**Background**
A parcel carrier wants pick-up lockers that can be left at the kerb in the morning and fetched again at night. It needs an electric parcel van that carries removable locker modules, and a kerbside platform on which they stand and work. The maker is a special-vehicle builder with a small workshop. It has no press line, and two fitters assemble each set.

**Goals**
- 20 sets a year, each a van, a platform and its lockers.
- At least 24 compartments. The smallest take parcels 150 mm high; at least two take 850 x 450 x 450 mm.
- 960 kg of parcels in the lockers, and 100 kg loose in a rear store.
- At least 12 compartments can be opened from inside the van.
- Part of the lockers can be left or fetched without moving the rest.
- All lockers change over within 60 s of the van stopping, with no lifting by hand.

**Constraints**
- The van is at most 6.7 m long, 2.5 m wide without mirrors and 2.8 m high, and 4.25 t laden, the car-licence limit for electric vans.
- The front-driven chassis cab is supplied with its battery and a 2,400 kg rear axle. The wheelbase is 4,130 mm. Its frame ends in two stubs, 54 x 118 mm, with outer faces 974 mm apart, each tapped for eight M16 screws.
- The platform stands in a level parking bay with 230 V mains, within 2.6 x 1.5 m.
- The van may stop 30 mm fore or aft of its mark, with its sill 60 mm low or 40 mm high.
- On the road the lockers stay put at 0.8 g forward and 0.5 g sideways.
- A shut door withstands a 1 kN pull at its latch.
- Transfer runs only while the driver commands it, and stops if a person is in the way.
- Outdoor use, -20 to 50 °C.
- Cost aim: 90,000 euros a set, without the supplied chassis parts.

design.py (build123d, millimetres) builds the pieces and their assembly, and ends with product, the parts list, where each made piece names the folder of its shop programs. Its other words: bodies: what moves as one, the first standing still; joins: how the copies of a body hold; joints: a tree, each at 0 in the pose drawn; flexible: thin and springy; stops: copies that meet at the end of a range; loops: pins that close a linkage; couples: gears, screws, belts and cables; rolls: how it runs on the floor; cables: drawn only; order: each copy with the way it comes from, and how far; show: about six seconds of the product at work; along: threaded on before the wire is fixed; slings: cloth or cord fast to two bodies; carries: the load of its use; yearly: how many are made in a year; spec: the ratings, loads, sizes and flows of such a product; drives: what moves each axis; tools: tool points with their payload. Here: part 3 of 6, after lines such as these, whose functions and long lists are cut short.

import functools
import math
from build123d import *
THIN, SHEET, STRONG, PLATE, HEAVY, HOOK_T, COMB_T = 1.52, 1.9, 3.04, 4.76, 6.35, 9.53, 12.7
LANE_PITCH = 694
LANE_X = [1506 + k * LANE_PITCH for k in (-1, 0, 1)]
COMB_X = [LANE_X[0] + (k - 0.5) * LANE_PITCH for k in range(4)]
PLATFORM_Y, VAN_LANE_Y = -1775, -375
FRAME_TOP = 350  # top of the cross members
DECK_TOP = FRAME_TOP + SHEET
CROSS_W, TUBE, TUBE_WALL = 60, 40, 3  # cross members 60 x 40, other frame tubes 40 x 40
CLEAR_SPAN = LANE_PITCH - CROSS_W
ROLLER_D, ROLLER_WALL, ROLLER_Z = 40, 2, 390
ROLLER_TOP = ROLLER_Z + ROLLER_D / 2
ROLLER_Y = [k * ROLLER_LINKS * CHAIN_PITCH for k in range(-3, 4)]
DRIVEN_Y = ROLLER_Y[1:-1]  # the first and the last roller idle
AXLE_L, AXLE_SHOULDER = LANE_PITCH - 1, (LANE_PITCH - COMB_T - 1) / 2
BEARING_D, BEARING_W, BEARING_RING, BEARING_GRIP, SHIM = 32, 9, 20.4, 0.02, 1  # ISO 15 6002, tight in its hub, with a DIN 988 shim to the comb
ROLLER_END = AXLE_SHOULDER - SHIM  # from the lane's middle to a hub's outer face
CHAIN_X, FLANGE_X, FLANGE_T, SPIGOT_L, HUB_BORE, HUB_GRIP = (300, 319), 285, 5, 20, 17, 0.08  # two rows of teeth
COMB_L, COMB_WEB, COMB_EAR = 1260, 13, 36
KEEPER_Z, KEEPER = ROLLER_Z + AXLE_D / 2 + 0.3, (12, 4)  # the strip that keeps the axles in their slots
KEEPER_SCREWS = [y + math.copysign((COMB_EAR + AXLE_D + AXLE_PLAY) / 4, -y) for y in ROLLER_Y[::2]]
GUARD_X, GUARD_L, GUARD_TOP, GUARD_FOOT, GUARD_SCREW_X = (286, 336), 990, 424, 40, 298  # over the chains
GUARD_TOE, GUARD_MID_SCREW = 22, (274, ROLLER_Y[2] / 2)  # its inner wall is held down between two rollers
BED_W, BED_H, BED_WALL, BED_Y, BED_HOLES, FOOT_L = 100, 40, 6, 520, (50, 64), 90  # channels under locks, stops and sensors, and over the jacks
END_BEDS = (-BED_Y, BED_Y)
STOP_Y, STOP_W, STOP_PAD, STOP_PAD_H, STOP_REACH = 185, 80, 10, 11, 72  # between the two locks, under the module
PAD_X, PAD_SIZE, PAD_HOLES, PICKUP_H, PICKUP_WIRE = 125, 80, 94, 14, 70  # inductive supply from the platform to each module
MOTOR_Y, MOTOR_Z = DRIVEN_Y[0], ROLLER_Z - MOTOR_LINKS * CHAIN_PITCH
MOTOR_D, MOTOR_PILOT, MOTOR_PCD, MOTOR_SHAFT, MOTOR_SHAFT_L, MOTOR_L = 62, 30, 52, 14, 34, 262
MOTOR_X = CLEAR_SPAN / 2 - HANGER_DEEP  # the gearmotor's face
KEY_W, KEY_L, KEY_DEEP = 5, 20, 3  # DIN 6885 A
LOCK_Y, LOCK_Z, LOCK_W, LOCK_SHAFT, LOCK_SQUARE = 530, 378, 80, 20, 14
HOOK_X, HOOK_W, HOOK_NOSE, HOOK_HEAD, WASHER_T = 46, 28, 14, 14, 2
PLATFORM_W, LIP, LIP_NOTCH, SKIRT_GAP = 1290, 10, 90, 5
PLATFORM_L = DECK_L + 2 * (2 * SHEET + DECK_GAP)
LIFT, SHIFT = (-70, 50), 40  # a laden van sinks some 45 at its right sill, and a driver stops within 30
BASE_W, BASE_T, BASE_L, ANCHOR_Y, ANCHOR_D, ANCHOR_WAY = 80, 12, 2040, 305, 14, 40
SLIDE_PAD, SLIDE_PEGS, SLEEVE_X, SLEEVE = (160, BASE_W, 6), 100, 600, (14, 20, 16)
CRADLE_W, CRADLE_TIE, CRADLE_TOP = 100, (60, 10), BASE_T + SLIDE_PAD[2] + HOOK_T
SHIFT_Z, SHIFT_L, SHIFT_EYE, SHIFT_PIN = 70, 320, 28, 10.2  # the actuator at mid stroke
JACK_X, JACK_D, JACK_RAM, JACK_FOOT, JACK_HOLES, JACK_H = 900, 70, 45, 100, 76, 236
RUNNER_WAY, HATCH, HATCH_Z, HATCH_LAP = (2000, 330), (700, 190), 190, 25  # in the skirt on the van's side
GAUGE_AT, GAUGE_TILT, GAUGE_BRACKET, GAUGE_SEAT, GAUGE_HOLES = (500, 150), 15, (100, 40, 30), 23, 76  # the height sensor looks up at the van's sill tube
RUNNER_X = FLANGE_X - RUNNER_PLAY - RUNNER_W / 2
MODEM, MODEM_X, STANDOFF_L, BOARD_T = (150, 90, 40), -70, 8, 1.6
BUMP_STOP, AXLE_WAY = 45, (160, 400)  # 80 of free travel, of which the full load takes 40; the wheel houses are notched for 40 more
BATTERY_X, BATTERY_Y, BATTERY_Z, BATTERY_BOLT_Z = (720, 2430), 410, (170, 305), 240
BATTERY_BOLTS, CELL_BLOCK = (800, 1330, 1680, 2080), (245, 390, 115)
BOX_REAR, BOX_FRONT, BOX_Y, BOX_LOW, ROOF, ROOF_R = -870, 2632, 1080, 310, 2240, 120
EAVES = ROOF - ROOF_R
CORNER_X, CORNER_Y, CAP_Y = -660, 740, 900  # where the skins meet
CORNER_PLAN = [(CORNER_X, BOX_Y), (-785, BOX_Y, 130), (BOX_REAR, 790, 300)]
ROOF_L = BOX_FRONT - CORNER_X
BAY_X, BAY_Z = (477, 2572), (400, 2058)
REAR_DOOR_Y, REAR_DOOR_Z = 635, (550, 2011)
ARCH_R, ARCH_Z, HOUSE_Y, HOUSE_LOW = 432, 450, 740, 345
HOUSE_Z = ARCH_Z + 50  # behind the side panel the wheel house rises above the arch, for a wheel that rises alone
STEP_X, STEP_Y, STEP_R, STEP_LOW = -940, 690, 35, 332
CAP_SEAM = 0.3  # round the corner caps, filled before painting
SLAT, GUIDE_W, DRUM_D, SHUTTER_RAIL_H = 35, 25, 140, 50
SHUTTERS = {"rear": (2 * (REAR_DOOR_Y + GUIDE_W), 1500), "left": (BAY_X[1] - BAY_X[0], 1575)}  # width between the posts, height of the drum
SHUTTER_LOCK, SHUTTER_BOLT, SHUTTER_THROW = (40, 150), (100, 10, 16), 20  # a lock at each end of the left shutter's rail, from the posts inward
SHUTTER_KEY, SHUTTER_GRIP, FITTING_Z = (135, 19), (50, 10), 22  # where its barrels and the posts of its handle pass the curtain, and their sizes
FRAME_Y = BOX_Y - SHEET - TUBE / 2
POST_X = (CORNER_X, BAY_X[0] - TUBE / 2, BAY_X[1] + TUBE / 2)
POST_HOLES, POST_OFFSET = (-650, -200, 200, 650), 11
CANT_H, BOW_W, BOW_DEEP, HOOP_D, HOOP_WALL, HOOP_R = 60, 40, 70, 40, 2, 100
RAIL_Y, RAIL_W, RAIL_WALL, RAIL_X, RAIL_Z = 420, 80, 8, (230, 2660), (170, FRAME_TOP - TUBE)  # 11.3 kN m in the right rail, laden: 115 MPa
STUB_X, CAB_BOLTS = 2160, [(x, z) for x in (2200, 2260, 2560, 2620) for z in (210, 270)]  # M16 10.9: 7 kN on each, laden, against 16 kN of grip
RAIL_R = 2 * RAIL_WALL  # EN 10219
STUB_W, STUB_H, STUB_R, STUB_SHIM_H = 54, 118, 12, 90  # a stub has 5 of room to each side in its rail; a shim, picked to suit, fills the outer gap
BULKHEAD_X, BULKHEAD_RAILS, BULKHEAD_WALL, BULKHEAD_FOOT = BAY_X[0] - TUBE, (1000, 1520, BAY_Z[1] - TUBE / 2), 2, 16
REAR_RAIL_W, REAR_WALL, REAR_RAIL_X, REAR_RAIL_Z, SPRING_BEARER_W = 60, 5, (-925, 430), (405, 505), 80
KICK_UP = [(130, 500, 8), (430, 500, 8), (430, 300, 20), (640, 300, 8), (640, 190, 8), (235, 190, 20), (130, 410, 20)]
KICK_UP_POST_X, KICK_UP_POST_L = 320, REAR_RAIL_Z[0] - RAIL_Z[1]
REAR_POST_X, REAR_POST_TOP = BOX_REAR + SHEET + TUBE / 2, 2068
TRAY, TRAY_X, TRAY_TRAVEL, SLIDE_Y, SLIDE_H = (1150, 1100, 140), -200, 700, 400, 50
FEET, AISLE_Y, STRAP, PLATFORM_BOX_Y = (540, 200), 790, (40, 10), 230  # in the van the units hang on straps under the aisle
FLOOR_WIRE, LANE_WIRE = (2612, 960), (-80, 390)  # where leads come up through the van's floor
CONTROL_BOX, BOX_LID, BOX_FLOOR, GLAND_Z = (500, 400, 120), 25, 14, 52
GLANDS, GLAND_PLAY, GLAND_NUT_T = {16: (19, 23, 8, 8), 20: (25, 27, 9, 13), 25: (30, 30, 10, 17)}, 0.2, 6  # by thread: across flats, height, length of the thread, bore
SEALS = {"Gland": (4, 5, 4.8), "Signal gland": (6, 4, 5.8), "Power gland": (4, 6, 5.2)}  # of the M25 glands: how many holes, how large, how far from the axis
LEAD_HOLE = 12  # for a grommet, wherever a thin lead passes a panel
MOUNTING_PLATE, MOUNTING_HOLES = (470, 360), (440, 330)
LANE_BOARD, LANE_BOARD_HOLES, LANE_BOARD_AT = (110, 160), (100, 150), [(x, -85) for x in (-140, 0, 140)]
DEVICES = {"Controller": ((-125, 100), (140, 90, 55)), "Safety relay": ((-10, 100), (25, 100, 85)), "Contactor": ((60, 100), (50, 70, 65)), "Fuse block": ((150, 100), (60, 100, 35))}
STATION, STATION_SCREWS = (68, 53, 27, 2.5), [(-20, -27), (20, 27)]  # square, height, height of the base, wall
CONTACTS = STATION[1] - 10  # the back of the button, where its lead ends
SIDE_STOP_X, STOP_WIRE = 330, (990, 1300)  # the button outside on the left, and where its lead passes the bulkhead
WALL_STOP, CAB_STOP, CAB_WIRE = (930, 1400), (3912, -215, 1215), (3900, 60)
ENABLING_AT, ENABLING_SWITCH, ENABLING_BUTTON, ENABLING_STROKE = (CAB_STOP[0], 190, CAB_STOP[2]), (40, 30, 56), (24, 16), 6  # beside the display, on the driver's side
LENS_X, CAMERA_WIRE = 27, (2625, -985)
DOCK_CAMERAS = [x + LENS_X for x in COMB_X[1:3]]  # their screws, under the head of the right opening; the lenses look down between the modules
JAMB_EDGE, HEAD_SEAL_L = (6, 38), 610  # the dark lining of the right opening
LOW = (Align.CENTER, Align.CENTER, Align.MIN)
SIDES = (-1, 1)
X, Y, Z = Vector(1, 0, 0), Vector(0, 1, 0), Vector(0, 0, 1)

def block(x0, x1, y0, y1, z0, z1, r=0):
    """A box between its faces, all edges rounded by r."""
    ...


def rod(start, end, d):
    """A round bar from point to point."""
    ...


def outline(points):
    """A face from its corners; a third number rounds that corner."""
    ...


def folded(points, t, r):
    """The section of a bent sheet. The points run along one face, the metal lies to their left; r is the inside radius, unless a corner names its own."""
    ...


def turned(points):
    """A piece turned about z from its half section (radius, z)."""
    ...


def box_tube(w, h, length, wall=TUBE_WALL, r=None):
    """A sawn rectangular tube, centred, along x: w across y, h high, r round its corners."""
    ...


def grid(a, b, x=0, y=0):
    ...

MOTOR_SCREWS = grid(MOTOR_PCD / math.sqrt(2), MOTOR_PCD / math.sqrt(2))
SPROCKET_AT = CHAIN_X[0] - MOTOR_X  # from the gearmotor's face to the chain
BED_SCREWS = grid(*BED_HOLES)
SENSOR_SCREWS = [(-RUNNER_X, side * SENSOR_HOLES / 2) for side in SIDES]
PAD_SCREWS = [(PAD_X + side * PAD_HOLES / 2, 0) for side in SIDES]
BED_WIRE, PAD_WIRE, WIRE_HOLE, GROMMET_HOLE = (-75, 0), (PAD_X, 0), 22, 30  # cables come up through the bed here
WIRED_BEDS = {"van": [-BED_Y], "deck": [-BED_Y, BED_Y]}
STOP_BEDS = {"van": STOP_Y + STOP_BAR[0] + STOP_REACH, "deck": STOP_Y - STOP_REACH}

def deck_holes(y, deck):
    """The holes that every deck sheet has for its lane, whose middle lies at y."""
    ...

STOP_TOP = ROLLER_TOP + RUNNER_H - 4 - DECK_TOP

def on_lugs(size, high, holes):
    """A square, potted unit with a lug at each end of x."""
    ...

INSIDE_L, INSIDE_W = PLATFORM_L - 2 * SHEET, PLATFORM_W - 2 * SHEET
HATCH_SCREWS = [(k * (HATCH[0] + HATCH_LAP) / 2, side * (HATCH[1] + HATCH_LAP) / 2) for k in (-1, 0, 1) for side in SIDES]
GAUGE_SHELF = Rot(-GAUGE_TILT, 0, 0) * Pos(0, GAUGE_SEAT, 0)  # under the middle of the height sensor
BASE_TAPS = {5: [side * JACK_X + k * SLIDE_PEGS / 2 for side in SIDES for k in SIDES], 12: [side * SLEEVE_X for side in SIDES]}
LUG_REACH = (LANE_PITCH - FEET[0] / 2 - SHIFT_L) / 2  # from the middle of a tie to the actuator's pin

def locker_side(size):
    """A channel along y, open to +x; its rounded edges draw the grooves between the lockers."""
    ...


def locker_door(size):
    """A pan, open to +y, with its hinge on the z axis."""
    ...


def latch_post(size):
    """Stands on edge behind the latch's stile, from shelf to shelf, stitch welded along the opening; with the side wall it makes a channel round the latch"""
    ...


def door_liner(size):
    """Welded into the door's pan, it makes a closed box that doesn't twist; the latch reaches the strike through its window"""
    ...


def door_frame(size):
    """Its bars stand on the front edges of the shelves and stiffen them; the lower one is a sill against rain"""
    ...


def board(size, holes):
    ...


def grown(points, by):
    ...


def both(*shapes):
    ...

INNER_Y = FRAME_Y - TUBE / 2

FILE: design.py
POST_L, REAR_POST_L = BAY_Z[1] - FRAME_TOP, REAR_POST_TOP - REAR_RAIL_Z[1]
WALL_X, WALL_LOW = BOX_FRONT + HOOP_D / 2, ROLLER_TOP + 10


RAIL_HOLES = [(x, z, RAIL_W, 17.5) for x, z in CAB_BOLTS] + [(x, BATTERY_BOLT_Z, y, d) for x in BATTERY_BOLTS for y, d in ((0, 13.5), (RAIL_W, 22))]  # x, z, which wall, size


def make_main_rail():
    """A tube that takes the cab's stub; the battery's screws go in through its outer wall. Turned over, it serves the other side."""
    with BuildPart() as rail:
        with Locations((sum(RAIL_X) / 2, RAIL_W / 2, sum(RAIL_Z) / 2)):
            add(box_tube(RAIL_W, RAIL_Z[1] - RAIL_Z[0], RAIL_X[1] - RAIL_X[0], RAIL_WALL, RAIL_R))
        add([rod((x, y - 10, z), (x, y + 10, z), d) for x, z, y, d in RAIL_HOLES], mode=Mode.SUBTRACT)
    return rail.part


def make_stub_shim():
    """Slid in between a stub and the outer wall of its rail before the bolts are drawn tight; its y is the height above the ground."""
    x0, x1, low, high = STUB_X + STUB_R, RAIL_X[1] + 25, (sum(RAIL_Z) - STUB_SHIM_H) / 2, (sum(RAIL_Z) + STUB_SHIM_H) / 2
    return flat_sheet([(x0, low, 10), (x1, low, 5), (x1, high, 5), (x0, high, 10)], PLATE, [(spot, 18.5) for spot in CAB_BOLTS])  # ISO 273 coarse for M16


def make_kick_up_plate():
    with BuildPart() as plate:
        with BuildSketch():
            add(outline(KICK_UP))
        extrude(amount=HEAVY)
    return plate.part


def make_rear_rail():
    return box_tube(REAR_RAIL_W, REAR_RAIL_Z[1] - REAR_RAIL_Z[0], REAR_RAIL_X[1] - REAR_RAIL_X[0], REAR_WALL)


def make_kick_up_post():
    """A stub of the rear rail's tube, upright between the two rails beside the plate; it takes the rear axle's side load."""
    return box_tube(REAR_RAIL_W, REAR_RAIL_Z[1] - REAR_RAIL_Z[0], KICK_UP_POST_L, REAR_WALL)


def make_cross_member():
    return box_tube(CROSS_W, TUBE, 2 * INNER_Y)


def make_floor_bearer():
    return box_tube(TUBE, TUBE, 2 * HOUSE_Y)


def make_spring_bearer():
    """Carries the leaves' front eyes beyond the rails: 0.84 kN m laden, 70 MPa."""
    return box_tube(SPRING_BEARER_W, TUBE, 2 * HOUSE_Y, REAR_WALL)


def make_unit_strap():
    with BuildPart() as strap:
        Box(CLEAR_SPAN, *STRAP, align=LOW)
        with GridLocations(FEET[0], 0, 2, 1):
            Hole(4)  # M8
    return strap.part


def make_sill_tube():
    return box_tube(TUBE, TUBE, POST_X[2] - POST_X[1] + TUBE)


CANT_TAPS = [x - (POST_X[0] + POST_X[2]) / 2 for x in DOCK_CAMERAS]


def make_cant_rail():
    """Tapped M5 underneath for the docking cameras."""
    with BuildPart() as tube:
        add(box_tube(TUBE, CANT_H, POST_X[2] - POST_X[0] + TUBE))
        with Locations(*[Location((x, 0, -CANT_H / 2), (180, 0, 0)) for x in CANT_TAPS]):
            Hole(2.5, 8)
    return tube.part


def make_bulkhead_rail():
    """Welded across the backs of the bay's rear posts."""
    return box_tube(TUBE, TUBE, 2 * FRAME_Y + TUBE / 2, BULKHEAD_WALL)


def post(length):
    """One wall is tapped M5 for a shutter guide."""
    with BuildPart() as tube:
        add(box_tube(TUBE, TUBE, length))
        with Locations(*[(x, POST_OFFSET, TUBE / 2) for x in POST_HOLES]):
            Hole(2.5, 8)
    return tube.part


def make_side_post():
    """A second wall is tapped for the light barrier."""
    with BuildPart() as tube:
        add(post(POST_L))
        add([rod((x, TUBE / 2, 0), (x, TUBE / 2 - 8, 0), 5) for x in POST_HOLES], mode=Mode.SUBTRACT)
    return tube.part


def make_rear_post():
    return post(REAR_POST_L)


def make_corner_gusset():
    """Ties the top of a rear post to the cant rail."""
    x, y = REAR_POST_X, REAR_DOOR_Y + GUIDE_W + 2
    with BuildPart() as gusset:
        with BuildSketch():
            add(outline([(x - 18, y, 4), (x + 30, y, 4), (CORNER_X + 20, INNER_Y - 50, 4), (CORNER_X + 20, INNER_Y), (CORNER_X - 80, INNER_Y), (x - 18, y + 70, 4)]))
        extrude(amount=STRONG)
    return gusset.part


def make_roof_bow():
    top, foot, bend, end = ROOF - SHEET, BAY_Z[1] + CANT_H, 2 + SHEET, BOX_Y - 4
    half = [(900, top - BOW_DEEP, 200), (INNER_Y - 25, foot - 40, 6), (INNER_Y, foot - 40), (INNER_Y, foot), (end, foot), (end, top - bend, ROOF_R - 6)]
    with BuildPart() as bow:
        with BuildSketch(Plane.YZ.offset(-BOW_W / 2)):
            add(outline(half + [(-p[0], *p[1:]) for p in half[::-1]]))
        extrude(amount=SHEET)
        with BuildSketch(Plane.XZ):
            add(folded([(BOW_W / 2, top), (-BOW_W / 2, top), (-BOW_W / 2, top - 20)], SHEET, 2))
        extrude(amount=CAP_Y + 50, both=True)
    return bow.part


HOOP_TOP = ROOF - SHEET - HOOP_D / 2


def make_front_hoop():
    """The round front edge of the box."""
    with BuildPart() as hoop:
        with BuildLine() as path:
            FilletPolyline((0, -FRAME_Y, BOX_LOW), (0, -FRAME_Y, HOOP_TOP), (0, FRAME_Y, HOOP_TOP), (0, FRAME_Y, BOX_LOW), radius=HOOP_R)
        with BuildSketch(Plane((0, -FRAME_Y, BOX_LOW))):
            Circle(HOOP_D / 2)
            Circle(HOOP_D / 2 - HOOP_WALL, mode=Mode.SUBTRACT)
        sweep(path=path.line)
    return hoop.part


def flat_sheet(points, t, holes=()):
    """A flat piece from its corners and its holes, each a spot and a diameter."""
    with BuildPart() as sheet:
        with BuildSketch():
            add(outline(points))
            for spot, d in holes:
                with Locations(spot):
                    Circle(d / 2, mode=Mode.SUBTRACT)
        extrude(amount=t)
    return sheet.part


def make_front_wall():
    """One half; it has all four holes of a stop station, so that it serves both sides."""
    return flat_sheet([(0, WALL_LOW), (FRAME_Y, WALL_LOW), (FRAME_Y, HOOP_TOP, HOOP_R), (0, HOOP_TOP)], THIN, [(spot, 4.5) for spot in grid(*[2 * v for v in STATION_SCREWS[1]], *WALL_STOP)])


def make_front_floor_strip():
    """Shuts the gap under the front wall."""
    with BuildPart() as strip:
        with BuildSketch(Plane.XZ):
            add(folded([(COMB_X[3] + 12, FRAME_TOP), (WALL_X, FRAME_TOP), (WALL_X, WALL_LOW + 30)], SHEET, 3))
        extrude(amount=INNER_Y - 2, both=True)
        with Locations((*FLOOR_WIRE, DECK_TOP)):
            Hole((25 + GLAND_PLAY) / 2, SHEET)
        with Locations((*CAMERA_WIRE, DECK_TOP)):
            Hole(LEAD_HOLE / 2, SHEET)
    return strip.part


def make_lane_floor():
    """The floor of one lane, notched for the combs, and of the aisle beside it."""
    with BuildPart() as floor:
        with BuildSketch():
            Rectangle(LANE_PITCH - 1, 2 * INNER_Y - 4)
            with Locations(*[(side * LANE_PITCH / 2, VAN_LANE_Y) for side in SIDES]):
                Rectangle(COMB_T + 10, COMB_L + 10, mode=Mode.SUBTRACT)
            add(deck_holes(VAN_LANE_Y, "van"), mode=Mode.SUBTRACT)
            with Locations(LANE_WIRE):
                Circle(GROMMET_HOLE / 2, mode=Mode.SUBTRACT)
        extrude(amount=SHEET)
    return floor.part


def arch(r, low, centre=ARCH_Z):
    """The rear wheel arch from the side: a half circle on two straight legs."""
    with BuildSketch(mode=Mode.PRIVATE) as shape:
        with BuildLine():
            ThreePointArc((-r, centre), (0, centre + r), (r, centre))
            Polyline((r, centre), (r, low), (-r, low), (-r, centre))
        make_face()
    return shape.sketch


def make_wheel_house():
    with BuildPart() as house:
        with BuildSketch():
            add(arch(ARCH_R + THIN, BOX_LOW, HOUSE_Z))
            add(arch(ARCH_R, BOX_LOW, HOUSE_Z), mode=Mode.SUBTRACT)
        extrude(amount=BOX_Y - SHEET - HOUSE_Y - THIN)
    return house.part


def make_wheel_house_wall():
    """Notched for the axle's whole travel."""
    w, top = AXLE_WAY
    with BuildPart() as wall:
        with BuildSketch():
            add(arch(ARCH_R + THIN, HOUSE_LOW, HOUSE_Z))
            with Locations((0, HOUSE_LOW)):
                RectangleRounded(w, 2 * (top - HOUSE_LOW), 20, mode=Mode.SUBTRACT)
        extrude(amount=THIN)
    return wall.part


def make_step_band():
    with BuildPart() as band:
        with BuildSketch():
            add(folded([(BOX_REAR, STEP_Y), (STEP_X, STEP_Y), (STEP_X, -STEP_Y), (BOX_REAR, -STEP_Y)], STRONG, STEP_R - STRONG))
        extrude(amount=REAR_RAIL_Z[1] - STEP_LOW - STRONG)
    return band.part


def make_step_plate():
    """Top and bottom of the step; its tongue reaches into the rear opening."""
    half = [(STEP_X, STEP_Y, STEP_R), (BOX_REAR, STEP_Y), (BOX_REAR, REAR_DOOR_Y - 1), (REAR_POST_X + TUBE / 2, REAR_DOOR_Y - 1)]
    return flat_sheet(half + [(p[0], -p[1], *p[2:]) for p in half[::-1]], STRONG)


def make_side_panel_right():
    with BuildPart() as panel:
        with BuildSketch():
            add(outline([(CORNER_X, BOX_LOW), (BAY_X[0], BOX_LOW), (BAY_X[0], BAY_Z[1]), (CORNER_X, BAY_Z[1])]))
            add(arch(ARCH_R, BOX_LOW), mode=Mode.SUBTRACT)
        extrude(amount=SHEET)
    return panel.part


def make_side_panel_left():
    """With the holes for a stop button and its lead"""
    with BuildPart() as panel:
        add(make_side_panel_right())
        with Locations(*[(SIDE_STOP_X - u, WALL_STOP[1] + v) for u, v in STATION_SCREWS]):
            Hole(2.25)
        with Locations((SIDE_STOP_X, STOP_WIRE[1])):
            Hole(LEAD_HOLE / 2)
    return panel.part


def make_pillar_panel():
    return flat_sheet([(BAY_X[1], BOX_LOW), (BOX_FRONT, BOX_LOW), (BOX_FRONT, BAY_Z[1]), (BAY_X[1], BAY_Z[1])], SHEET)


def make_sill_panel():
    with BuildPart() as panel:
        with BuildSketch(Plane.YZ):
            add(folded([(BOX_Y, BOX_LOW), (BOX_Y, BAY_Z[0]), (INNER_Y, BAY_Z[0])], SHEET, 3))
        extrude(amount=(BAY_X[1] - BAY_X[0]) / 2, both=True)
    return panel.part


def make_corner_panel():
    with BuildPart() as panel:
        with BuildSketch():
            add(folded([(*p[:2], *[r - SHEET for r in p[2:]]) for p in CORNER_PLAN] + [(BOX_REAR, REAR_DOOR_Y)], SHEET, 0))
        extrude(amount=(EAVES - BOX_LOW) / 2, both=True)
    return panel.part


def make_side_cap():
    with BuildPart() as cap:
        with BuildSketch(Plane.YZ):
            add(folded([(BOX_Y, BAY_Z[1]), (BOX_Y, ROOF), (CAP_Y, ROOF)], SHEET, ROOF_R - SHEET))
        extrude(amount=ROOF_L / 4, both=True)
    return cap.part


def make_rear_cap():
    with BuildPart() as cap:
        with BuildSketch(Plane.XZ):
            add(folded([(CORNER_X, ROOF), (BOX_REAR, ROOF), (BOX_REAR, REAR_DOOR_Z[1])], SHEET, ROOF_R - SHEET))
        extrude(amount=CORNER_Y, both=True)
        add(both(block(BOX_REAR - 1, BOX_REAR + 5, REAR_DOOR_Y, CORNER_Y, REAR_DOOR_Z[1], EAVES)), mode=Mode.SUBTRACT)
    return cap.part


def make_roof_sheet():
    with BuildPart() as sheet:
        Box(ROOF_L / 3, 2 * CAP_Y, SHEET, align=LOW)
    return sheet.part


def roof_corner(inset, low=EAVES, x=CORNER_X, y=CORNER_Y):
    """The solid of the roof's left rear corner, so far inside the skin."""
    plan = grown([(x + 300, BOX_Y), *CORNER_PLAN[1:], (BOX_REAR, y - 300), (x + 300, y - 300)], -inset)
    with BuildPart() as corner:
        extrude(Pos(0, 0, low - 20) * plan, ROOF - inset - low + 20, dir=Z)
        top = corner.edges().group_by(Axis.Z)[-1]
        fillet([e for e in top if e.center().X < x + 200 and e.center().Y > y - 200], ROOF_R - inset)
        add(block(BOX_REAR - 10, x, y, BOX_Y + 10, low, ROOF + 10), mode=Mode.INTERSECT)
    return corner.part


@functools.cache
def make_corner_cap_left():
    with BuildPart() as cap:
        add(roof_corner(0, EAVES + CAP_SEAM, CORNER_X - CAP_SEAM, CORNER_Y + CAP_SEAM))
        add(roof_corner(SHEET), mode=Mode.SUBTRACT)
    return cap.part


def make_bulkhead():
    """Between the bay and the rear store: bonded to two rails, and by its foot to a cross member."""
    with BuildPart() as sheet:
        with BuildSketch(Plane.XZ):
            add(folded([(BULKHEAD_X, BULKHEAD_RAILS[1]), (BULKHEAD_X, FRAME_TOP), (BULKHEAD_X + BULKHEAD_FOOT, FRAME_TOP)], THIN, 2))
        extrude(amount=INNER_Y - 1, both=True)
        add(rod((BULKHEAD_X, *STOP_WIRE), (BULKHEAD_X + THIN, *STOP_WIRE), LEAD_HOLE), mode=Mode.SUBTRACT)
    return sheet.part


def make_upper_bulkhead():
    """Bonded to the two upper rails; its y is the height above the ground."""
    edge, low, top = INNER_Y - 1, BULKHEAD_RAILS[1] + 1, BAY_Z[1] - 2
    return flat_sheet([(-edge, low), (edge, low), (edge, top), (-edge, top)], THIN)


SLIDE_SCREWS, TRAY_SCREWS = grid(700, 2 * SLIDE_Y - 20), grid(900, 2 * SLIDE_Y - 80)


def make_rear_floor():
    rear, house = REAR_POST_X + TUBE / 2 + 1, ARCH_R + 4
    half = [(rear, 880), (rear + 45, INNER_Y - 2), (-house, INNER_Y - 2), (-house, HOUSE_Y - 2), (house - 2, HOUSE_Y - 2)]
    return flat_sheet(half + [(x, -y) for x, y in half[::-1]], STRONG, [((TRAY_X + x, y), 9) for x, y in SLIDE_SCREWS])


# ---------------------------------------------------------------- shutters and rear tray; a shutter's y runs inward from the posts' outer faces
CURTAIN_Y, SLAT_T = (10, 14), 0.7
GUIDE_SCREW_Y = TUBE / 2 + POST_OFFSET
BOLT_TIP = Vector(SHUTTERS["left"][0] / 2 - 8, 30, SHUTTER_RAIL_H / 2)  # of a shot bolt, under its keeper
SHUTTER_FITTINGS = [(side * x, d) for side in SIDES for x, d in ((SHUTTERS["left"][0] / 2 - SHUTTER_KEY[0], SHUTTER_KEY[1]), SHUTTER_GRIP)]

def shutter_frame(which, holes):
    """Two guides with their stops, and the spring drum between two end plates."""
    width, high = SHUTTERS[which]
    half, drum_y = width / 2, CURTAIN_Y[1] + DRUM_D / 2
    with BuildPart() as frame:
        for side in SIDES:
            add([block(side * (half - GUIDE_W), side * half, 4, 24, -8, high - DRUM_D / 2), block(side * (half - 3), side * half, 4, TUBE, -8, high), block(side * (half - 3), side * half, 4, drum_y + 40, high - 60, high + 60)])
            add(block(side * (half - GUIDE_W), side * (half - 3), 6.9, 21.1, 0, high), mode=Mode.SUBTRACT)
            add(block(side * (half - 9), side * (half - 3), 6, 22, shutter_travel(which) + SHUTTER_RAIL_H, high - DRUM_D / 2))
            add([rod((side * (half - 4), GUIDE_SCREW_Y, z), (side * half, GUIDE_SCREW_Y, z), 5.5) for z in holes], mode=Mode.SUBTRACT)
            if which == "left":  # the keeper of a lock
                add(block(side * (half - GUIDE_W), side * half, 23, TUBE, BOLT_TIP.Z + SHUTTER_BOLT[2] / 2 + 1, SHUTTER_RAIL_H))
        add([rod((1 - half, drum_y, high), (half - 1, drum_y, high), 20), rod((10 - half, drum_y, high), (half - 10, drum_y, high), DRUM_D)])
    return frame.part


def shutter_travel(which):
    return SHUTTERS[which][1] - DRUM_D


def curtain(which):
    """Roll-formed slats on webbing straps; the lowest lies on the bottom rail, the highest on the drum."""
    width, high = SHUTTERS[which]
    front, back = CURTAIN_Y[0], CURTAIN_Y[1] - SLAT_T
    seams = range(SHUTTER_RAIL_H + SLAT, high - 30, SLAT)
    face = [(back, 0), (back, SHUTTER_RAIL_H - 12), (front, SHUTTER_RAIL_H), *[p for z in seams for p in ((front, z - 4), (front + 1.5, z), (front, z + 4))], (back, seams[-1] + 16), (back, high + 20)]
    with BuildPart() as slats:
        with BuildSketch(Plane.YZ):
            add(outline(face + [(y + SLAT_T, z) for y, z in face[::-1]]))
        extrude(amount=width / 2 - 12, both=True)
        if which == "left":
            add([rod((x, 0, FITTING_Z), (x, 20, FITTING_Z), d + 1) for x, d in SHUTTER_FITTINGS], mode=Mode.SUBTRACT)
    return slats.part


def shutter_rail(which):
    half = SHUTTERS[which][0] / 2 - 3.1
    with BuildPart() as rail:
        add(block(-half, half, CURTAIN_Y[1], 21, 0, SHUTTER_RAIL_H))
        add([block(side * (half - 6), side * half, 7, 21, 0, SHUTTER_RAIL_H) for side in SIDES])  # end shoes
    return rail.part


def make_left_shutter_rail():
    """With a handle, and at each end a lock whose key, from outside, draws its bolt; the locks' plugs are left out"""
    half, (near, far), (length, thick, high) = SHUTTERS["left"][0] / 2, SHUTTER_LOCK, SHUTTER_BOLT
    with BuildPart() as rail:
        add(shutter_rail("left"))
        add([block(side * (half - far), side * (half - near), 20, TUBE - 1, 5, SHUTTER_RAIL_H - 5) for side in SIDES])
        with Locations(*[(side * (BOLT_TIP.X - length / 2), BOLT_TIP.Y, BOLT_TIP.Z) for side in SIDES]):
            Box(length + 2 * SHUTTER_THROW + 1, thick + 0.1, high + 0.1, mode=Mode.SUBTRACT)
        add([rod((x, 5, FITTING_Z), (x, 15, FITTING_Z), d) for x, d in SHUTTER_FITTINGS])
        add(block(-SHUTTER_GRIP[0] - 20, SHUTTER_GRIP[0] + 20, 0, 6, FITTING_Z - 9, FITTING_Z + 9, 2))
    return rail.part


def make_shutter_bolt():
    with BuildPart() as bolt:
        Box(*SHUTTER_BOLT, align=(Align.MAX, Align.CENTER, Align.CENTER))
        chamfer(bolt.edges().group_by(Axis.X)[-1], 1.5)
    return bolt.part


def make_shutter_catch():
    with BuildPart() as catch:
        with BuildSketch(Plane.XZ.offset(-CURTAIN_Y[1] - 0.5)):
            add(outline([(-75, 0), (-45, -28, 25), (45, -28, 25), (75, 0)]))
        extrude(amount=-12)
    return catch.part


def make_tray_slide():
    """The fixed half of a cargo slide: two tracks and their ties."""
    half = TRAY[0] / 2
    with BuildPart() as base:
        add(both(block(-half, half, SLIDE_Y - 25, SLIDE_Y + 15, 0, SLIDE_H - 6)))
        add(both(block(-half, half - 10, SLIDE_Y - 25, SLIDE_Y - 5, 18, 34)), mode=Mode.SUBTRACT)
        add([block(x - 25, x + 25, -SLIDE_Y, SLIDE_Y, 0, 6) for x in (40 - half, half - 40)])
        add([rod((*spot, 0), (*spot, 16), 8) for spot in SLIDE_SCREWS], mode=Mode.SUBTRACT)  # M8
        add(block(half - 50 - TRAY_TRAVEL - 20, half - 50 - TRAY_TRAVEL, -SLIDE_Y, SLIDE_Y, 0, 16))  # end stop
    return base.part


def make_tray_carriage():
    half = TRAY[0] / 2
    with BuildPart() as carriage:
        add(both(block(-half, half - 10, SLIDE_Y - 55, SLIDE_Y - 25.1, 18.05, SLIDE_H), block(-half, half - 10, SLIDE_Y - 26, SLIDE_Y - 5.1, 18.05, 33.95)))
        add([block(half - 50, half - 10, 50 - SLIDE_Y, SLIDE_Y - 50, 8, 40), block(-half, 40 - half, 50 - SLIDE_Y, SLIDE_Y - 50, 20, 40)])
        add([rod((*spot, SLIDE_H - 20), (*spot, SLIDE_H), 8) for spot in TRAY_SCREWS], mode=Mode.SUBTRACT)  # M8
    return carriage.part


def make_rear_tray():
    length, w, high = TRAY
    bend = 3 + SHEET
    with BuildPart() as tray:
        with BuildSketch(Plane.YZ):
            add(folded([(-w / 2, high), (-w / 2, 0), (w / 2, 0), (w / 2, high)], SHEET, 3))
        extrude(amount=length / 2 - bend, both=True)
        with BuildSketch(Plane.XZ):
            add(folded([(-length / 2, high), (-length / 2, 0), (length / 2, 0), (length / 2, high)], SHEET, 3))
        extrude(amount=w / 2 - bend, both=True)
        with Locations(*TRAY_SCREWS):
            Hole(5)  # ISO 273 coarse for M8
        with BuildSketch(Plane.YZ.offset(-length / 2)):  # grip
            with Locations((0, high - 45)):
                SlotOverall(130, 32)
        extrude(amount=SHEET, mode=Mode.SUBTRACT)
    return tray.part


# ---------------------------------------------------------------- electrics
def device_lugs(name):
    (x, y), (_, length, _) = DEVICES[name]
    return [(x, y + side * (length / 2 + 6)) for side in SIDES]


LANE_BOARD_POSTS = [spot for at in LANE_BOARD_AT for spot in grid(*LANE_BOARD_HOLES, *at)]
BOX_POSTS = LANE_BOARD_POSTS + [spot for name in DEVICES for spot in device_lugs(name)]
LANE_GLANDS, SUPPLY_GLAND = (-39, 15), 60  # from the middle of a lane board: for its motor's cable, and for its four leads
SIGNAL_GLANDS = {"controller": (-165, "Gland"), "cab": (-85, "Signal gland"), "safety": (-10, "Signal gland"), "jacks": (130, "Power gland"), "pads": (185, "Power gland")}
BLANKED = {"van": ("jacks", "pads"), "cradle": ("cab",)}


def box_glands(blanked=()):
    """Where along the box each gland sits, in which wall."""
    lanes = [(x + along, -1, piece) for x, _ in LANE_BOARD_AT for along, piece in zip(LANE_GLANDS, ("Single gland", "Gland"))]
    return lanes + [(SUPPLY_GLAND, 1, "Single gland")] + [(x, 1, "Blanking plug" if name in blanked else piece) for name, (x, piece) in SIGNAL_GLANDS.items()]


def gland_size(piece):
    return {"Station gland": 16, "Single gland": 20}.get(piece, 25)


def seal_holes(piece):
    count, _, r = SEALS[piece]
    return [tuple(Vector(r, 0).rotate(Axis.Z, 360 * (k + 0.5) / count))[:2] for k in range(count)]


def mounting_straps():
    with BuildPart() as straps:
        with GridLocations(0, FEET[1], 1, 2):
            Box(FEET[0] + 30, 30, 3, align=LOW)
        with Locations(*grid(*FEET)):
            Hole(4.5)
    return straps.part


def make_control_box():
    """A sealed enclosure; its straps lie outside it, and only the glands pass its walls."""
    length, w, high = CONTROL_BOX
    with BuildPart() as box:
        with BuildSketch(Plane.XY.offset(3)):
            RectangleRounded(length, w, 10)
        extrude(amount=high - BOX_LID - 3)
        with BuildSketch(Plane.XY.offset(3 + SHEET)):
            RectangleRounded(length - 2 * SHEET, w - 2 * SHEET, 10 - SHEET)
        extrude(amount=high, mode=Mode.SUBTRACT)
        add([mounting_straps(), *[rod((*spot, 4), (*spot, BOX_FLOOR), 14) for spot in grid(*MOUNTING_HOLES)]])
        with Locations(*[(*spot, BOX_FLOOR) for spot in grid(*MOUNTING_HOLES)]):
            Hole(2.5, 8)  # M5
        add([rod((x, side * (w / 2 - 5), GLAND_Z), (x, side * (w / 2 + 5), GLAND_Z), gland_size(piece) + GLAND_PLAY) for x, side, piece in box_glands()], mode=Mode.SUBTRACT)
    return box.part


def make_control_box_cover():
    """With its gasket and four captive screws as one"""
    length, w, high = CONTROL_BOX
    with BuildPart() as cover:
        with BuildSketch(Plane.XY.offset(high - BOX_LID)):
            RectangleRounded(length, w, 10)
        extrude(amount=BOX_LID)
        with BuildSketch(Plane.XY.offset(high - BOX_LID)):
            RectangleRounded(length - 2 * SHEET, w - 2 * SHEET, 10 - SHEET)
        extrude(amount=BOX_LID - SHEET, mode=Mode.SUBTRACT)
        add([rod((*spot, high), (*spot, high + 3), 12) for spot in grid(length - 24, w - 24)])
    return cover.part


def make_mounting_plate():
    x, y = [side / 2 for side in MOUNTING_PLATE]
    return flat_sheet([(-x, -y, 5), (x, -y, 5), (x, y, 5), (-x, y, 5)], SHEET, [(spot, 5.5) for spot in grid(*MOUNTING_HOLES)] + [(spot, 4.2) for spot in BOX_POSTS])


def make_lane_board():
    return board(LANE_BOARD, LANE_BOARD_HOLES)


def device(name):
    """A cased device on two lugs."""
    _, (w, length, high) = DEVICES[name]
    with BuildPart() as case:
        Box(16, length + 24, BOARD_T, align=LOW)
        add(block(-w / 2, w / 2, -length / 2, length / 2, 0, high, 2))
        with Locations(*[(0, side * (length / 2 + 6)) for side in SIDES]):
            Hole(1.7)
    return case.part


def power_unit(length, w, high, fins):
    """A sealed power unit on two mounting straps."""
    with BuildPart() as unit:
        add([mounting_straps(), block(-length / 2, length / 2, -w / 2, w / 2, 2, high, 6)])
        if fins:
            with Locations(*[(0, y, high - 1) for y in range(-100, 101, 20)]):
                Box(length - 20, 4, fins, align=LOW)
        else:
            add([rod((-length / 2 - 20, y, 60), (-length / 2, y, 60), 26) for y in (0, 70)])  # sealed plugs
    return unit.part


def gland(piece):
    """A cable gland: body, dome nut and seal as one"""
    size = gland_size(piece)
    flats, high, reach, bore = GLANDS[size]
    r, dome = size / 2, flats / 2 - 0.5
    with BuildPart() as body:
        add(turned([(0, -reach), (r - 0.7, -reach), (r, 0.7 - reach), (r, 0), (dome, 0), (dome, 1), (r, 1), (r, 12), (dome, 12), (dome, high, 4), (0, high)]))
        for z, tall in ((1, 5), (7, 9)):
            with BuildSketch(Plane.XY.offset(z)):
                RegularPolygon(flats / 2, 6, major_radius=False)
            extrude(amount=tall)
        Hole(bore / 2)
        if piece in SEALS:
            with BuildSketch(Plane.XY.offset(high - 14)):
                Circle(bore / 2)
                with Locations(*seal_holes(piece)):
                    Circle(SEALS[piece][1] / 2 + 0.05, mode=Mode.SUBTRACT)
            extrude(amount=12)
    return body.part


def make_blanking_plug():
    flats, _, reach, bore = GLANDS[25]
    with BuildPart() as plug:
        add(turned([(bore / 2, -reach), (11.8, -reach), (12.5, 0.7 - reach), (12.5, 0), (0, 0), (0, -1), (bore / 2, -1)]))
        with BuildSketch():
            RegularPolygon(flats / 2, 6, major_radius=False)
        extrude(amount=5)
    return plug.part


def make_stop_station_base():
    side, _, high, wall = STATION
    with BuildPart() as base:
        with BuildSketch():
            RectangleRounded(side, side, 5)
        extrude(amount=high)
        with BuildSketch(Plane.XY.offset(wall)):
            RectangleRounded(side - 2 * wall, side - 2 * wall, 5 - wall / 2)
        extrude(amount=high, mode=Mode.SUBTRACT)
        with GridLocations(*[2 * v for v in STATION_SCREWS[1]], 2, 2):
            Cylinder(2.25, 4 * wall, mode=Mode.SUBTRACT)
        add(block(-11, 11, -side / 2, GLANDS[16][2] - side / 2, wall, high - wall))  # its only entry, at the bottom
        add(rod((0, -side, high / 2), (0, 0, high / 2), 16), mode=Mode.SUBTRACT)  # M16 x 1.5
    return base.part


def make_stop_station_lid():
    side, top, seat, wall = STATION
    with BuildPart() as lid:
        with BuildSketch(Plane.XY.offset(seat)):
            RectangleRounded(side, side, 5)
        extrude(amount=top - seat)
        fillet(lid.edges().group_by(Axis.Z)[-1], 2)
        with BuildSketch(Plane.XY.offset(seat)):
            RectangleRounded(side - 2 * wall, side - 2 * wall, 5 - wall / 2)
        extrude(amount=top - seat - wall, mode=Mode.SUBTRACT)
        Hole(11.1, 2 * top)
    return lid.part


def make_stop_station_collar():
    _, top, _, wall = STATION
    return turned([(0, CONTACTS), (11, CONTACTS), (11, top - 9), (14.5, top - 9), (14.5, top - wall), (11, top - wall), (11, top), (14.75, top), (14.75, top + 11, 1.2), (9.15, top + 11), (9.15, top + 5), (0, top + 5)])


def make_stop_station_head():
    top = STATION[1]
    return turned([(0, top + 10.2), (9, top + 10.2), (9, top + 20), (20, top + 20, 1.5), (20, top + 39, 9.5), (0, top + 39)])


def make_light_barrier():
    """Sender or receiver strip; it lies along x on a post, like the post's holes."""
    with BuildPart() as strip:
        add(block(POST_HOLES[0] - 20, POST_HOLES[2] + 20, -12, 12, 0, 4))
        add(block(POST_HOLES[0] + 15, POST_HOLES[2] - 15, -14, 14, 2, 30, 3))
        with Locations((POST_HOLES[0], 0), (POST_HOLES[2], 0)):
            Hole(2.75)
    return strip.part


def make_camera():
    """It hangs by a foot with one screw, and looks along -y and 45 degrees down."""
    with BuildPart() as camera:
        add([block(-10, 30, -12, 12, 0, 4), block(LENS_X - 15, LENS_X + 15, -14, 14, 0, 22, 3), rod((LENS_X, 0, 11), (LENS_X, -15, 26), 16)])
        Hole(2.75)
    return camera.part


def make_height_sensor():
    """It looks along +z."""
    with BuildPart() as sensor:
        Box(GAUGE_HOLES + 14, 20, 4, align=LOW)
        add(block(-30, 30, -15, 15, 0, 22, 2))
        add(block(-22, 22, -8, 8, 21, 22), mode=Mode.SUBTRACT)  # window
        with GridLocations(GAUGE_HOLES, 0, 2, 1):
            Hole(2.75)
    return sensor.part


def make_enabling_switch():
    with BuildPart() as case:
        add(on_lugs(*ENABLING_SWITCH))
        with Locations((0, 0, ENABLING_SWITCH[1])):
            Hole(ENABLING_BUTTON[0] / 2 + 0.05, 2 * ENABLING_STROKE)
    return case.part


def make_enabling_button():
    """It lets things move only while it is held half way in."""
    (d, high), foot = ENABLING_BUTTON, ENABLING_SWITCH[1] - ENABLING_STROKE
    return turned([(0, foot), (d / 2, foot), (d / 2, foot + high, 3), (0, foot + high)])


def make_safety_radio():
    with BuildPart() as radio:
        add(block(-45, 45, -18, 18, 0, 22, 4))
    return radio.part


def rubber_strip(length):
    high, w = JAMB_EDGE
    with BuildPart() as edge:
        with BuildSketch(Plane.YZ):
            add(outline([(-w / 2, 0), (w / 2, 0), (w / 2, high, 4), (-w / 2, high, 4)]))
        extrude(amount=length / 2, both=True)
    return edge.part


def make_jamb_edge():
    """A flat rubber switching strip, along x."""
    return rubber_strip(BAY_Z[1] - BAY_Z[0] - 4)


def make_head_seal():
    """Over each lane, it carries the jambs' lining on under the head of the opening."""
    return rubber_strip(HEAD_SEAL_L)


def make_corner_cap_right():
    return mirror(make_corner_cap_left(), Plane.XZ)


def make_small_locker_side():
    return locker_side("small")


def make_small_locker_door():
    return locker_door("small")


def make_small_door_liner():
    return door_liner("small")


def make_small_door_frame():
    return door_frame("small")


def make_small_latch_post():
    return latch_post("small")


def make_large_locker_side():
    return locker_side("large")


def make_large_locker_door():
    return locker_door("large")


def make_large_door_liner():
    return door_liner("large")


def make_large_door_frame():
    return door_frame("large")


def make_large_latch_post():
    return latch_post("large")


def make_tall_locker_side():
    return locker_side("tall")


def make_tall_locker_door():
    return locker_door("tall")


def make_tall_door_liner():
    return door_liner("tall")


def make_tall_door_frame():
    return door_frame("tall")


def make_tall_latch_post():
    return latch_post("tall")


def make_medium_locker_side():
    return locker_side("medium")


def make_medium_locker_door():
    return locker_door("medium")


def make_medium_door_liner():
    return door_liner("medium")


def make_medium_door_frame():
    return door_frame("medium")


def make_medium_latch_post():
    return latch_post("medium")


# ================================================================ where the copies stand, and how they go together
PLACES, BODIES = {}, {"van": []}
JOINS, JOINTS, COUPLES, LOOPS, STOPS, DRIVES, SLINGS, CABLES, TOOLS, CARRIES, WHEELS, ORDER = ([] for _ in range(12))


def stand(piece, place=Location(), body="van"):
    """Places the next copy of a piece on a body, and gives that copy's name."""
    PLACES.setdefault(piece, []).append(place)
    name = f"{piece}-{len(PLACES[piece])}"
    BODIES.setdefault(body, []).append(name)
    return name


def facing(at, z, x=None):
    """The place at a point, with the piece's z, and its x, along those ways."""
    return Plane(at, x_dir=x, z_dir=z).location


def spot_on(place, *point):
    return (place * Pos(*point)).position


def way_on(place, way):
    return spot_on(place, way) - place.position


def join(how, copy, *others):
    JOINS.extend([copy, other, how] for other in others)


def put(copies, way=Z, travel=300, *then, **words):
    """A step of the order: the copies come in along way, over travel; then lists the further moves of a longer way, from their place outward."""
    entry = {"path": [list(way * travel), *map(list, then)]} if then else {"from": list(way), "travel": travel}
    return {"put": [copies] if isinstance(copies, str) else list(copies), **entry, **words}


def group(name, steps, *entry, **words):
    """Steps that are done aside, and the step that then brings the whole in."""
    return [{"group": name, "steps": steps}, put("@" + name, *entry, **words)]


def joint(name, kind, on, at, axis, **words):
    JOINTS.append({"name": name, "type": kind, "on": on, "moves": name, "at": list(at), "axis": list(axis), **words})


def cable(d, points, body="van", finish="black rubber"):
    """A cable along straight runs with rounded corners; a point that rides on another body names it first."""
    owners, spots = zip(*[(p[0], Vector(p[1])) if len(list(p)) == 2 else (body, Vector(p)) for p in points])
    through = []
    for k, (a, b) in enumerate(zip(spots, spots[1:])):
        way, bend = (b - a).normalized(), min(5 * d, 0.48 * (b - a).length)
        through.append([owners[k], list(a + way * bend * (k > 0)), list(way)])
        through.append([owners[k + 1], list(b - way * bend * (k < len(spots) - 2)), list(way)])
    CABLES.append({"d": d, "finish": finish, "through": through})


def lay_roller(name, at, deck, ends):
    """One roller with its hubs, bearings and axle. Gives its tube, its hubs, and the steps that build it and drop it into the combs."""
    outward = X * math.copysign(1, at.X - LANE_X[1])
    tube = stand("Idler tube" if ends[0] == "Idler hub" else "Roller tube", facing(at, X), name)
    hubs, steps = [], [put(tube)]
    for side, kind in zip(SIDES, ends):
        end = facing(at + X * side * ROLLER_END, X * side, Z)
        hubs.append(stand(kind, end, name))
        rings = [stand("Bearing outer ring", end * Pos(0, 0, -BEARING_W), name), stand("Bearing inner ring", end * Pos(0, 0, -BEARING_W), deck)]
        join("press", hubs[-1], tube, rings[0])
        steps += [put(hubs[-1], X * side, 40), put(rings, X * side, 20)]
    steps.append(put(stand("Roller axle", facing(at, outward, Z), deck), X, AXLE_L))
    steps += [put(stand("Shim", facing(at + X * side * ROLLER_END, X * side), deck), X * side, 20) for side in SIDES]
    joint(name, "hinge", deck, at, X)
    return tube, hubs, group(name, steps, Z, 100, outward * -60)


def lay_lock(name, middle, side, deck):
    """The lock at one end of a lane, open; its hooks rise through the module's base, their noses to that end."""
    seat = Location(middle + Vector(0, side * BED_Y, DECK_TOP), (0, 0, 90 + 90 * side))
    axis, turn = middle + Vector(0, side * LOCK_Y, LOCK_Z), Rot(0, 0, 90)
    case, shaft = stand("Lock actuator", seat, deck), stand("Lock shaft", facing(axis, X, Y), name)
    steps = [put([case, shaft])]
    for end in SIDES:
        outer = facing(axis + X * end * (HOOK_X + HOOK_T / 2), X * end)
        hook = stand("Lock hook", facing(axis + X * (end * HOOK_X - side * HOOK_T / 2), X * side, Y * side) * turn, name)
        steps += [put(hook, X * end, 20), put(stand("Washer M8", outer, name), X * end, 10), put(stand("Screw M8x16", outer * Pos(0, 0, WASHER_T), name), X * end, 25)]
    screws = [stand("Screw M8x16", seat * Pos(x, y, 8), deck) for x, y in BED_SCREWS]
    joint(name, "hinge", deck, axis, X * -side, range=[0, 90])
    DRIVES.append({"joint": name, "by": [case, shaft], "rated": 20, "peak": 40, "speed": 60, "brake": True})
    return group(name, steps, Z, 100) + [put(screws, Z, 60)]


def lay_stop(seat, deck):
    bracket, gusset = stand("Stop bracket", seat, deck), stand("Stop gusset", seat * facing((-PLATE / 2, 0, 0), X, Y), deck)
    pad = stand("Stop pad", seat * facing((0, STOP_REACH - STOP_PAD, STOP_TOP - STOP_PAD_H / 2), Y, X), deck)
    join("weld", bracket, gusset)
    join("glue", pad, bracket)
    screws = [stand("Screw M8x16", seat * Pos(x, y, PLATE), deck) for x, y in BED_SCREWS]
    return pad, [*group(bracket + " with gusset", [put(bracket), put(gusset, Z, 80)], Z, 100), put(screws, Z, 60), put(pad, Z, 30)]


def lay_lane_drive(lane, middle, deck, tube):
    """The gearmotor on its hanger. Gives its two parts, its sprocket, the step that welds the hanger, and those that hang the motor."""
    face = facing(middle + Vector(MOTOR_X, MOTOR_Y, MOTOR_Z), X, Y)
    hanger = stand("Motor hanger", face, deck)
    join("weld", hanger, tube)
    motor = [stand("Lane gearmotor", face, deck), stand("Lane gearmotor shaft", face, lane)]
    key = stand("Key", face * facing((MOTOR_SHAFT / 2 - KEY_DEEP, 0, SPROCKET_AT - 6), X, Z), lane)
    sprocket = stand("Motor sprocket", face * Pos(0, 0, SPROCKET_AT), lane)
    grub = stand("Set screw", face * facing((0, MOTOR_SHAFT / 2 + 6, SPROCKET_AT - 12), Y), lane)
    screws = [stand("Screw M5x12", face * Pos(u, v, PLATE), deck) for u, v in MOTOR_SCREWS]
    joint(lane, "hinge", deck, face.position, X)
    return motor, sprocket, put(hanger, -Z, 150), [*group(lane + " motor", [put(motor), put(key, Y, 10)], -X, 45), put(screws, X, 20), put(sprocket, X, 30), put(grub, Z, 12)]


def lay_on_deck(piece, place, screws, foot, deck):
    """A piece that M5 screws hold down on the lane's beds."""
    return [put(stand(piece, place, deck), Z, 100), put([stand("Screw M5x12", Pos(at + Z * (DECK_TOP + foot)), deck) for at in screws], Z, 90)]


def lay_guard(middle, deck):
    hood, wall = stand("Chain guard", Pos(middle + Z * DECK_TOP), deck), stand("Guard wall", facing(middle + Vector(GUARD_X[1] - THIN, 0, DECK_TOP), X, Y), deck)
    join("weld", hood, wall)
    screws = [stand("Screw M5x12", Pos(middle + Vector(*spot, DECK_TOP + THIN)), deck) for spot in (*[(GUARD_SCREW_X, at) for at in END_BEDS], GUARD_MID_SCREW)]
    return [*group(hood + " with wall", [put(hood), put(wall, X, 20)], Z, 100), put(screws, Z, 90)]


def lay_deck_sheet(sheet, middle, deck, *way_in):
    """A lane's sheet, with its grommets and the nut for the chain guard."""
    pressed = stand("Clinch nut M5", facing(middle + Vector(*GUARD_MID_SCREW, FRAME_TOP), -Z), deck)
    join("press", sheet, pressed)
    grommets = [stand("Floor grommet", Pos(middle + Vector(BED_WIRE[0], at, DECK_TOP)), deck) for at in WIRED_BEDS[deck]]
    return group(sheet + " with nut", [put(sheet), put(pressed, -Z, 10), put(grommets, Z, 20)], Z, 100, *way_in)


def lay_lanes(site, y, deck, tubes):
    """Three lanes on four cross tubes. Gives the steps that are welded, those that hang the motors, those on top of the deck, and what the modules run on."""
    on_van = site == "van"
    combs = [stand("Roller comb", facing((x - COMB_T / 2, y, FRAME_TOP), X, Y), deck) for x in COMB_X]
    for comb, tube in zip(combs, tubes):
        join("weld", comb, tube)
    welded, below, above, last, lanes = [], [], [], [], []
    for n, x in enumerate(LANE_X, 1):
        lane, middle = f"{site} lane {n}", Vector(x, y, 0)
        beds = [stand("Lane bed", Location((x, y + at, FRAME_TOP), (180, 0, 0)), deck) for at in (*END_BEDS, STOP_BEDS[deck])]
        for bed in beds:
            join("weld", bed, *tubes[n - 1:n + 1])
        motor, sprocket, hanger, steps = lay_lane_drive(lane, middle, deck, tubes[n])
        welded += [put(beds, Z, 60), hanger]
        below += steps

        above += lay_lock(lane + " kerb lock", middle, -1, deck) + lay_lock(lane + " far lock", middle, 1, deck)
        for at, piece in zip(END_BEDS, ("Deck radar", "Charging pad")):
            if not on_van:
                above += lay_on_deck(piece, Pos(x + PAD_X, y + at, DECK_TOP), [middle + Vector(u, at) for u, _ in PAD_SCREWS], 4, deck)
            above += lay_on_deck("Lane sensor", Location((x - RUNNER_X, y + at, DECK_TOP), (0, 0, 90)), [middle + Vector(u, at + v) for u, v in SENSOR_SCREWS], 4, deck)

        rollers = []
        for k, at in enumerate(ROLLER_Y):
            name = f"{lane} roller {k + 1}"
            ends = ("Idler hub",) * 2 if k == 0 and not on_van else ("Guide hub", "Sprocket hub" if at in DRIVEN_Y else "Guide hub")
            tube, hubs, steps = lay_roller(name, Vector(x, y + at, ROLLER_Z), deck, ends)
            rollers.append((name, tube, hubs[1]))
            above += steps
        pad, steps = lay_stop(Location((x, y + STOP_BEDS[deck], DECK_TOP), (0, 0, 180 * on_van)), deck)
        above += steps
        short = stand("Motor chain", facing((x + CHAIN_X[0], y + MOTOR_Y, MOTOR_Z), X, Z), deck)
        loops = [stand("Roller chain", facing((x + CHAIN_X[k % 2], y + at, ROLLER_Z), X, Y), deck) for k, at in enumerate(DRIVEN_Y[:-1], 1)]
        last += [{"put": [loop], "in_place": "wound"} for loop in (short, *loops)]
        last += lay_guard(middle, deck)
        first, _, first_hub = rollers[1]
        if on_van:
            COUPLES.append({"follows": first, "drive": lane, "between": [first_hub, sprocket], "belt": short})
            DRIVES.append({"joint": lane, "by": motor, "rated": 20, "peak": 40, "speed": 300, "brake": True})
        else:  # here the axis is the module's travel: 20 N m at 50 rpm on rollers of 40
            COUPLES.append({"follows": lane, "drive": first, "between": [sprocket, first_hub], "belt": short})
            DRIVES.append({"joint": f"module {n}", "by": motor, "rated": 950, "peak": 1900, "speed": 105, "brake": True})
        for (driver, _, driver_hub), (follower, _, follower_hub), loop in zip(rollers[1:], rollers[2:], loops):
            COUPLES.append({"follows": follower, "drive": driver, "between": [follower_hub, driver_hub], "belt": loop})
        lanes.append((rollers, pad))
    for k, x in enumerate(COMB_X):  # a keeper holds the axles down; on the platform's two outer combs their caps do
        side = 1 if k > 1 else -1
        if on_van or k in (1, 2):
            above += [put(stand("Axle keeper", Location((x, y, KEEPER_Z), (0, 0, 90)), deck), Z, 100, X * -side * 60),
                      put([stand("Screw M4x10", Pos(x, y + at, KEEPER_Z + KEEPER[1]), deck) for at in KEEPER_SCREWS], Z, 100, X * -side * 60)]
        else:
            above.append(put([stand("Axle cap", facing((x + side * COMB_T / 2, y + at, ROLLER_Z), X * side), deck) for at in ROLLER_Y], X * side, 20))
    return welded + [put(combs, Z, 60)], below, above + last, lanes


def lay_base(middle):
    """The anchored base, with the pads that the cradle slides on."""
    rails = [stand("Base rail", Pos(middle + Y * side * BED_Y), "dock") for side in SIDES]
    ties = [stand("Base tie", Pos(middle + X * side * LANE_PITCH), "dock") for side in SIDES]
    lug = stand("Base lug", facing(middle + Vector(-LANE_PITCH, PLATE / 2, BASE_T), -Y, X), "dock")
    for tie in ties:
        join("weld", tie, *rails)
    join("weld", lug, ties[0])
    pegs = [stand("Screw M5x8", Pos(middle + Vector(x, side * BED_Y, BASE_T)), "dock") for x in BASE_TAPS[5] for side in SIDES]
    pads = [stand("Slide pad", Pos(middle + Vector(x, y, BASE_T)), "dock") for x, y in grid(2 * JACK_X, 2 * BED_Y)]
    return [put(rails), put(ties), put(lug), put(pegs, Z, 20), put(pads, Z, 20)]


def gauge_place(middle):
    return Pos(middle + Vector(GAUGE_AT[0], PLATFORM_W / 2, GAUGE_AT[1]))


def lay_cradle(middle):
    """The welded cradle and its skirt, the guides that hold it on the base, and the actuator that shifts it. Gives its steps, the skirt on the van's side, and the three with a lip."""
    tube_z, foot = CRADLE_TOP + TUBE / 2, middle + Z * SKIRT_GAP
    rails = [stand("Cradle rail", Pos(middle + Vector(0, side * BED_Y, CRADLE_TOP - HOOK_T)), "cradle") for side in SIDES]
    ties = [stand("Cradle tie", Pos(middle + Vector(side * FEET[0] / 2, 0, CRADLE_TOP - CRADLE_TIE[1])), "cradle") for side in SIDES]
    ends = [stand("Cradle end tube", Location(middle + Vector(side * (INSIDE_L - TUBE) / 2, 0, tube_z), (0, 0, 90)), "cradle") for side in SIDES]
    longs = [stand("Cradle long tube", Pos(middle + Vector(0, side * (INSIDE_W - TUBE) / 2, tube_z)), "cradle") for side in SIDES]
    lug = stand("Cradle lug", facing(middle + Vector(-FEET[0] / 2, -PLATE / 2, CRADLE_TOP), Y, -X), "cradle")
    sides = [stand("Long skirt", Pos(foot - Y * PLATFORM_W / 2), "cradle"), stand("Van side skirt", facing(middle + Y * PLATFORM_W / 2, -Y, X), "cradle")]
    shorts = [stand(piece, Location(foot + X * side * PLATFORM_L / 2, (0, 0, 90 * side)), "cradle") for side, piece in zip(SIDES, ("Short skirt", "Front skirt"))]
    join("weld", lug, ties[0])
    for k in (0, 1):
        join("weld", ties[k], *rails)
        join("weld", ends[k], *rails, *longs, shorts[k])
        join("weld", sides[k], longs[k], *shorts)
    nuts = [stand("Clinch nut M5", facing(middle + Vector(x, INSIDE_W / 2, HATCH_Z + z), -Y), "cradle") for x, z in HATCH_SCREWS]
    join("press", sides[1], *nuts)
    bracket = stand("Sensor bracket", gauge_place(middle), "cradle")
    seats = [stand("Clinch nut M5", gauge_place(middle) * GAUGE_SHELF * Location((side * GAUGE_HOLES / 2, 0, 0), (180, 0, 0)), "cradle") for side in SIDES]
    join("press", bracket, *seats)
    join("weld", bracket, sides[1])
    welded = [put(rails), put(ties), put(ends), put(longs), put(lug), *[put(panel, X * side, 60) for side, panel in zip(SIDES, shorts)], put(sides[0], -Y, 60),
              *group("van side skirt", [put(sides[1]), put(nuts, -Y, 10)], Y, 60), *group("sensor bracket", [put(bracket), put(seats, way_on(GAUGE_SHELF, -Z), 10)], Y, 60)]

    guides = [middle + Vector(x, y, BASE_T) for x, y in grid(2 * SLEEVE_X, 2 * BED_Y)]
    held = [put([stand(piece, Pos(at + Z * rise), "dock") for at in guides], Z, 60) for piece, rise in (("Guide sleeve", 0), ("Large washer M12", SLEEVE[2]), ("Screw M12x30", SLEEVE[2] + 3))]
    eye = middle + Vector(LUG_REACH - LANE_PITCH, 0, SHIFT_Z)
    actuator = [stand("Shift actuator", Pos(eye), "dock"), stand("Shift rod", Pos(eye), "cradle")]
    pins = [(eye, "dock"), (eye + X * SHIFT_L, "cradle")]
    screws = [stand("Screw M10x40", facing(at + Y * SHIFT_EYE / 2, Y), body) for at, body in pins]
    locks = [stand("Lock nut M10", facing(at - Y * SHIFT_EYE / 2, -Y), body) for at, body in pins]
    joint("cradle", "slide", "dock", middle + Vector(-SLEEVE_X, -BED_Y, CRADLE_TOP - HOOK_T / 2), X, range=[-SHIFT, SHIFT])
    DRIVES.append({"joint": "cradle", "by": actuator, "rated": 6000, "peak": 6000, "speed": 5, "brake": True})  # laden, 16 kN slide on acetal with 4 kN
    return [*group("cradle", welded, Z, 100), *held, put(actuator, Z, 100), put(screws, Y, 60), put(locks, -Y, 20)], sides[1], [sides[0], *shorts]
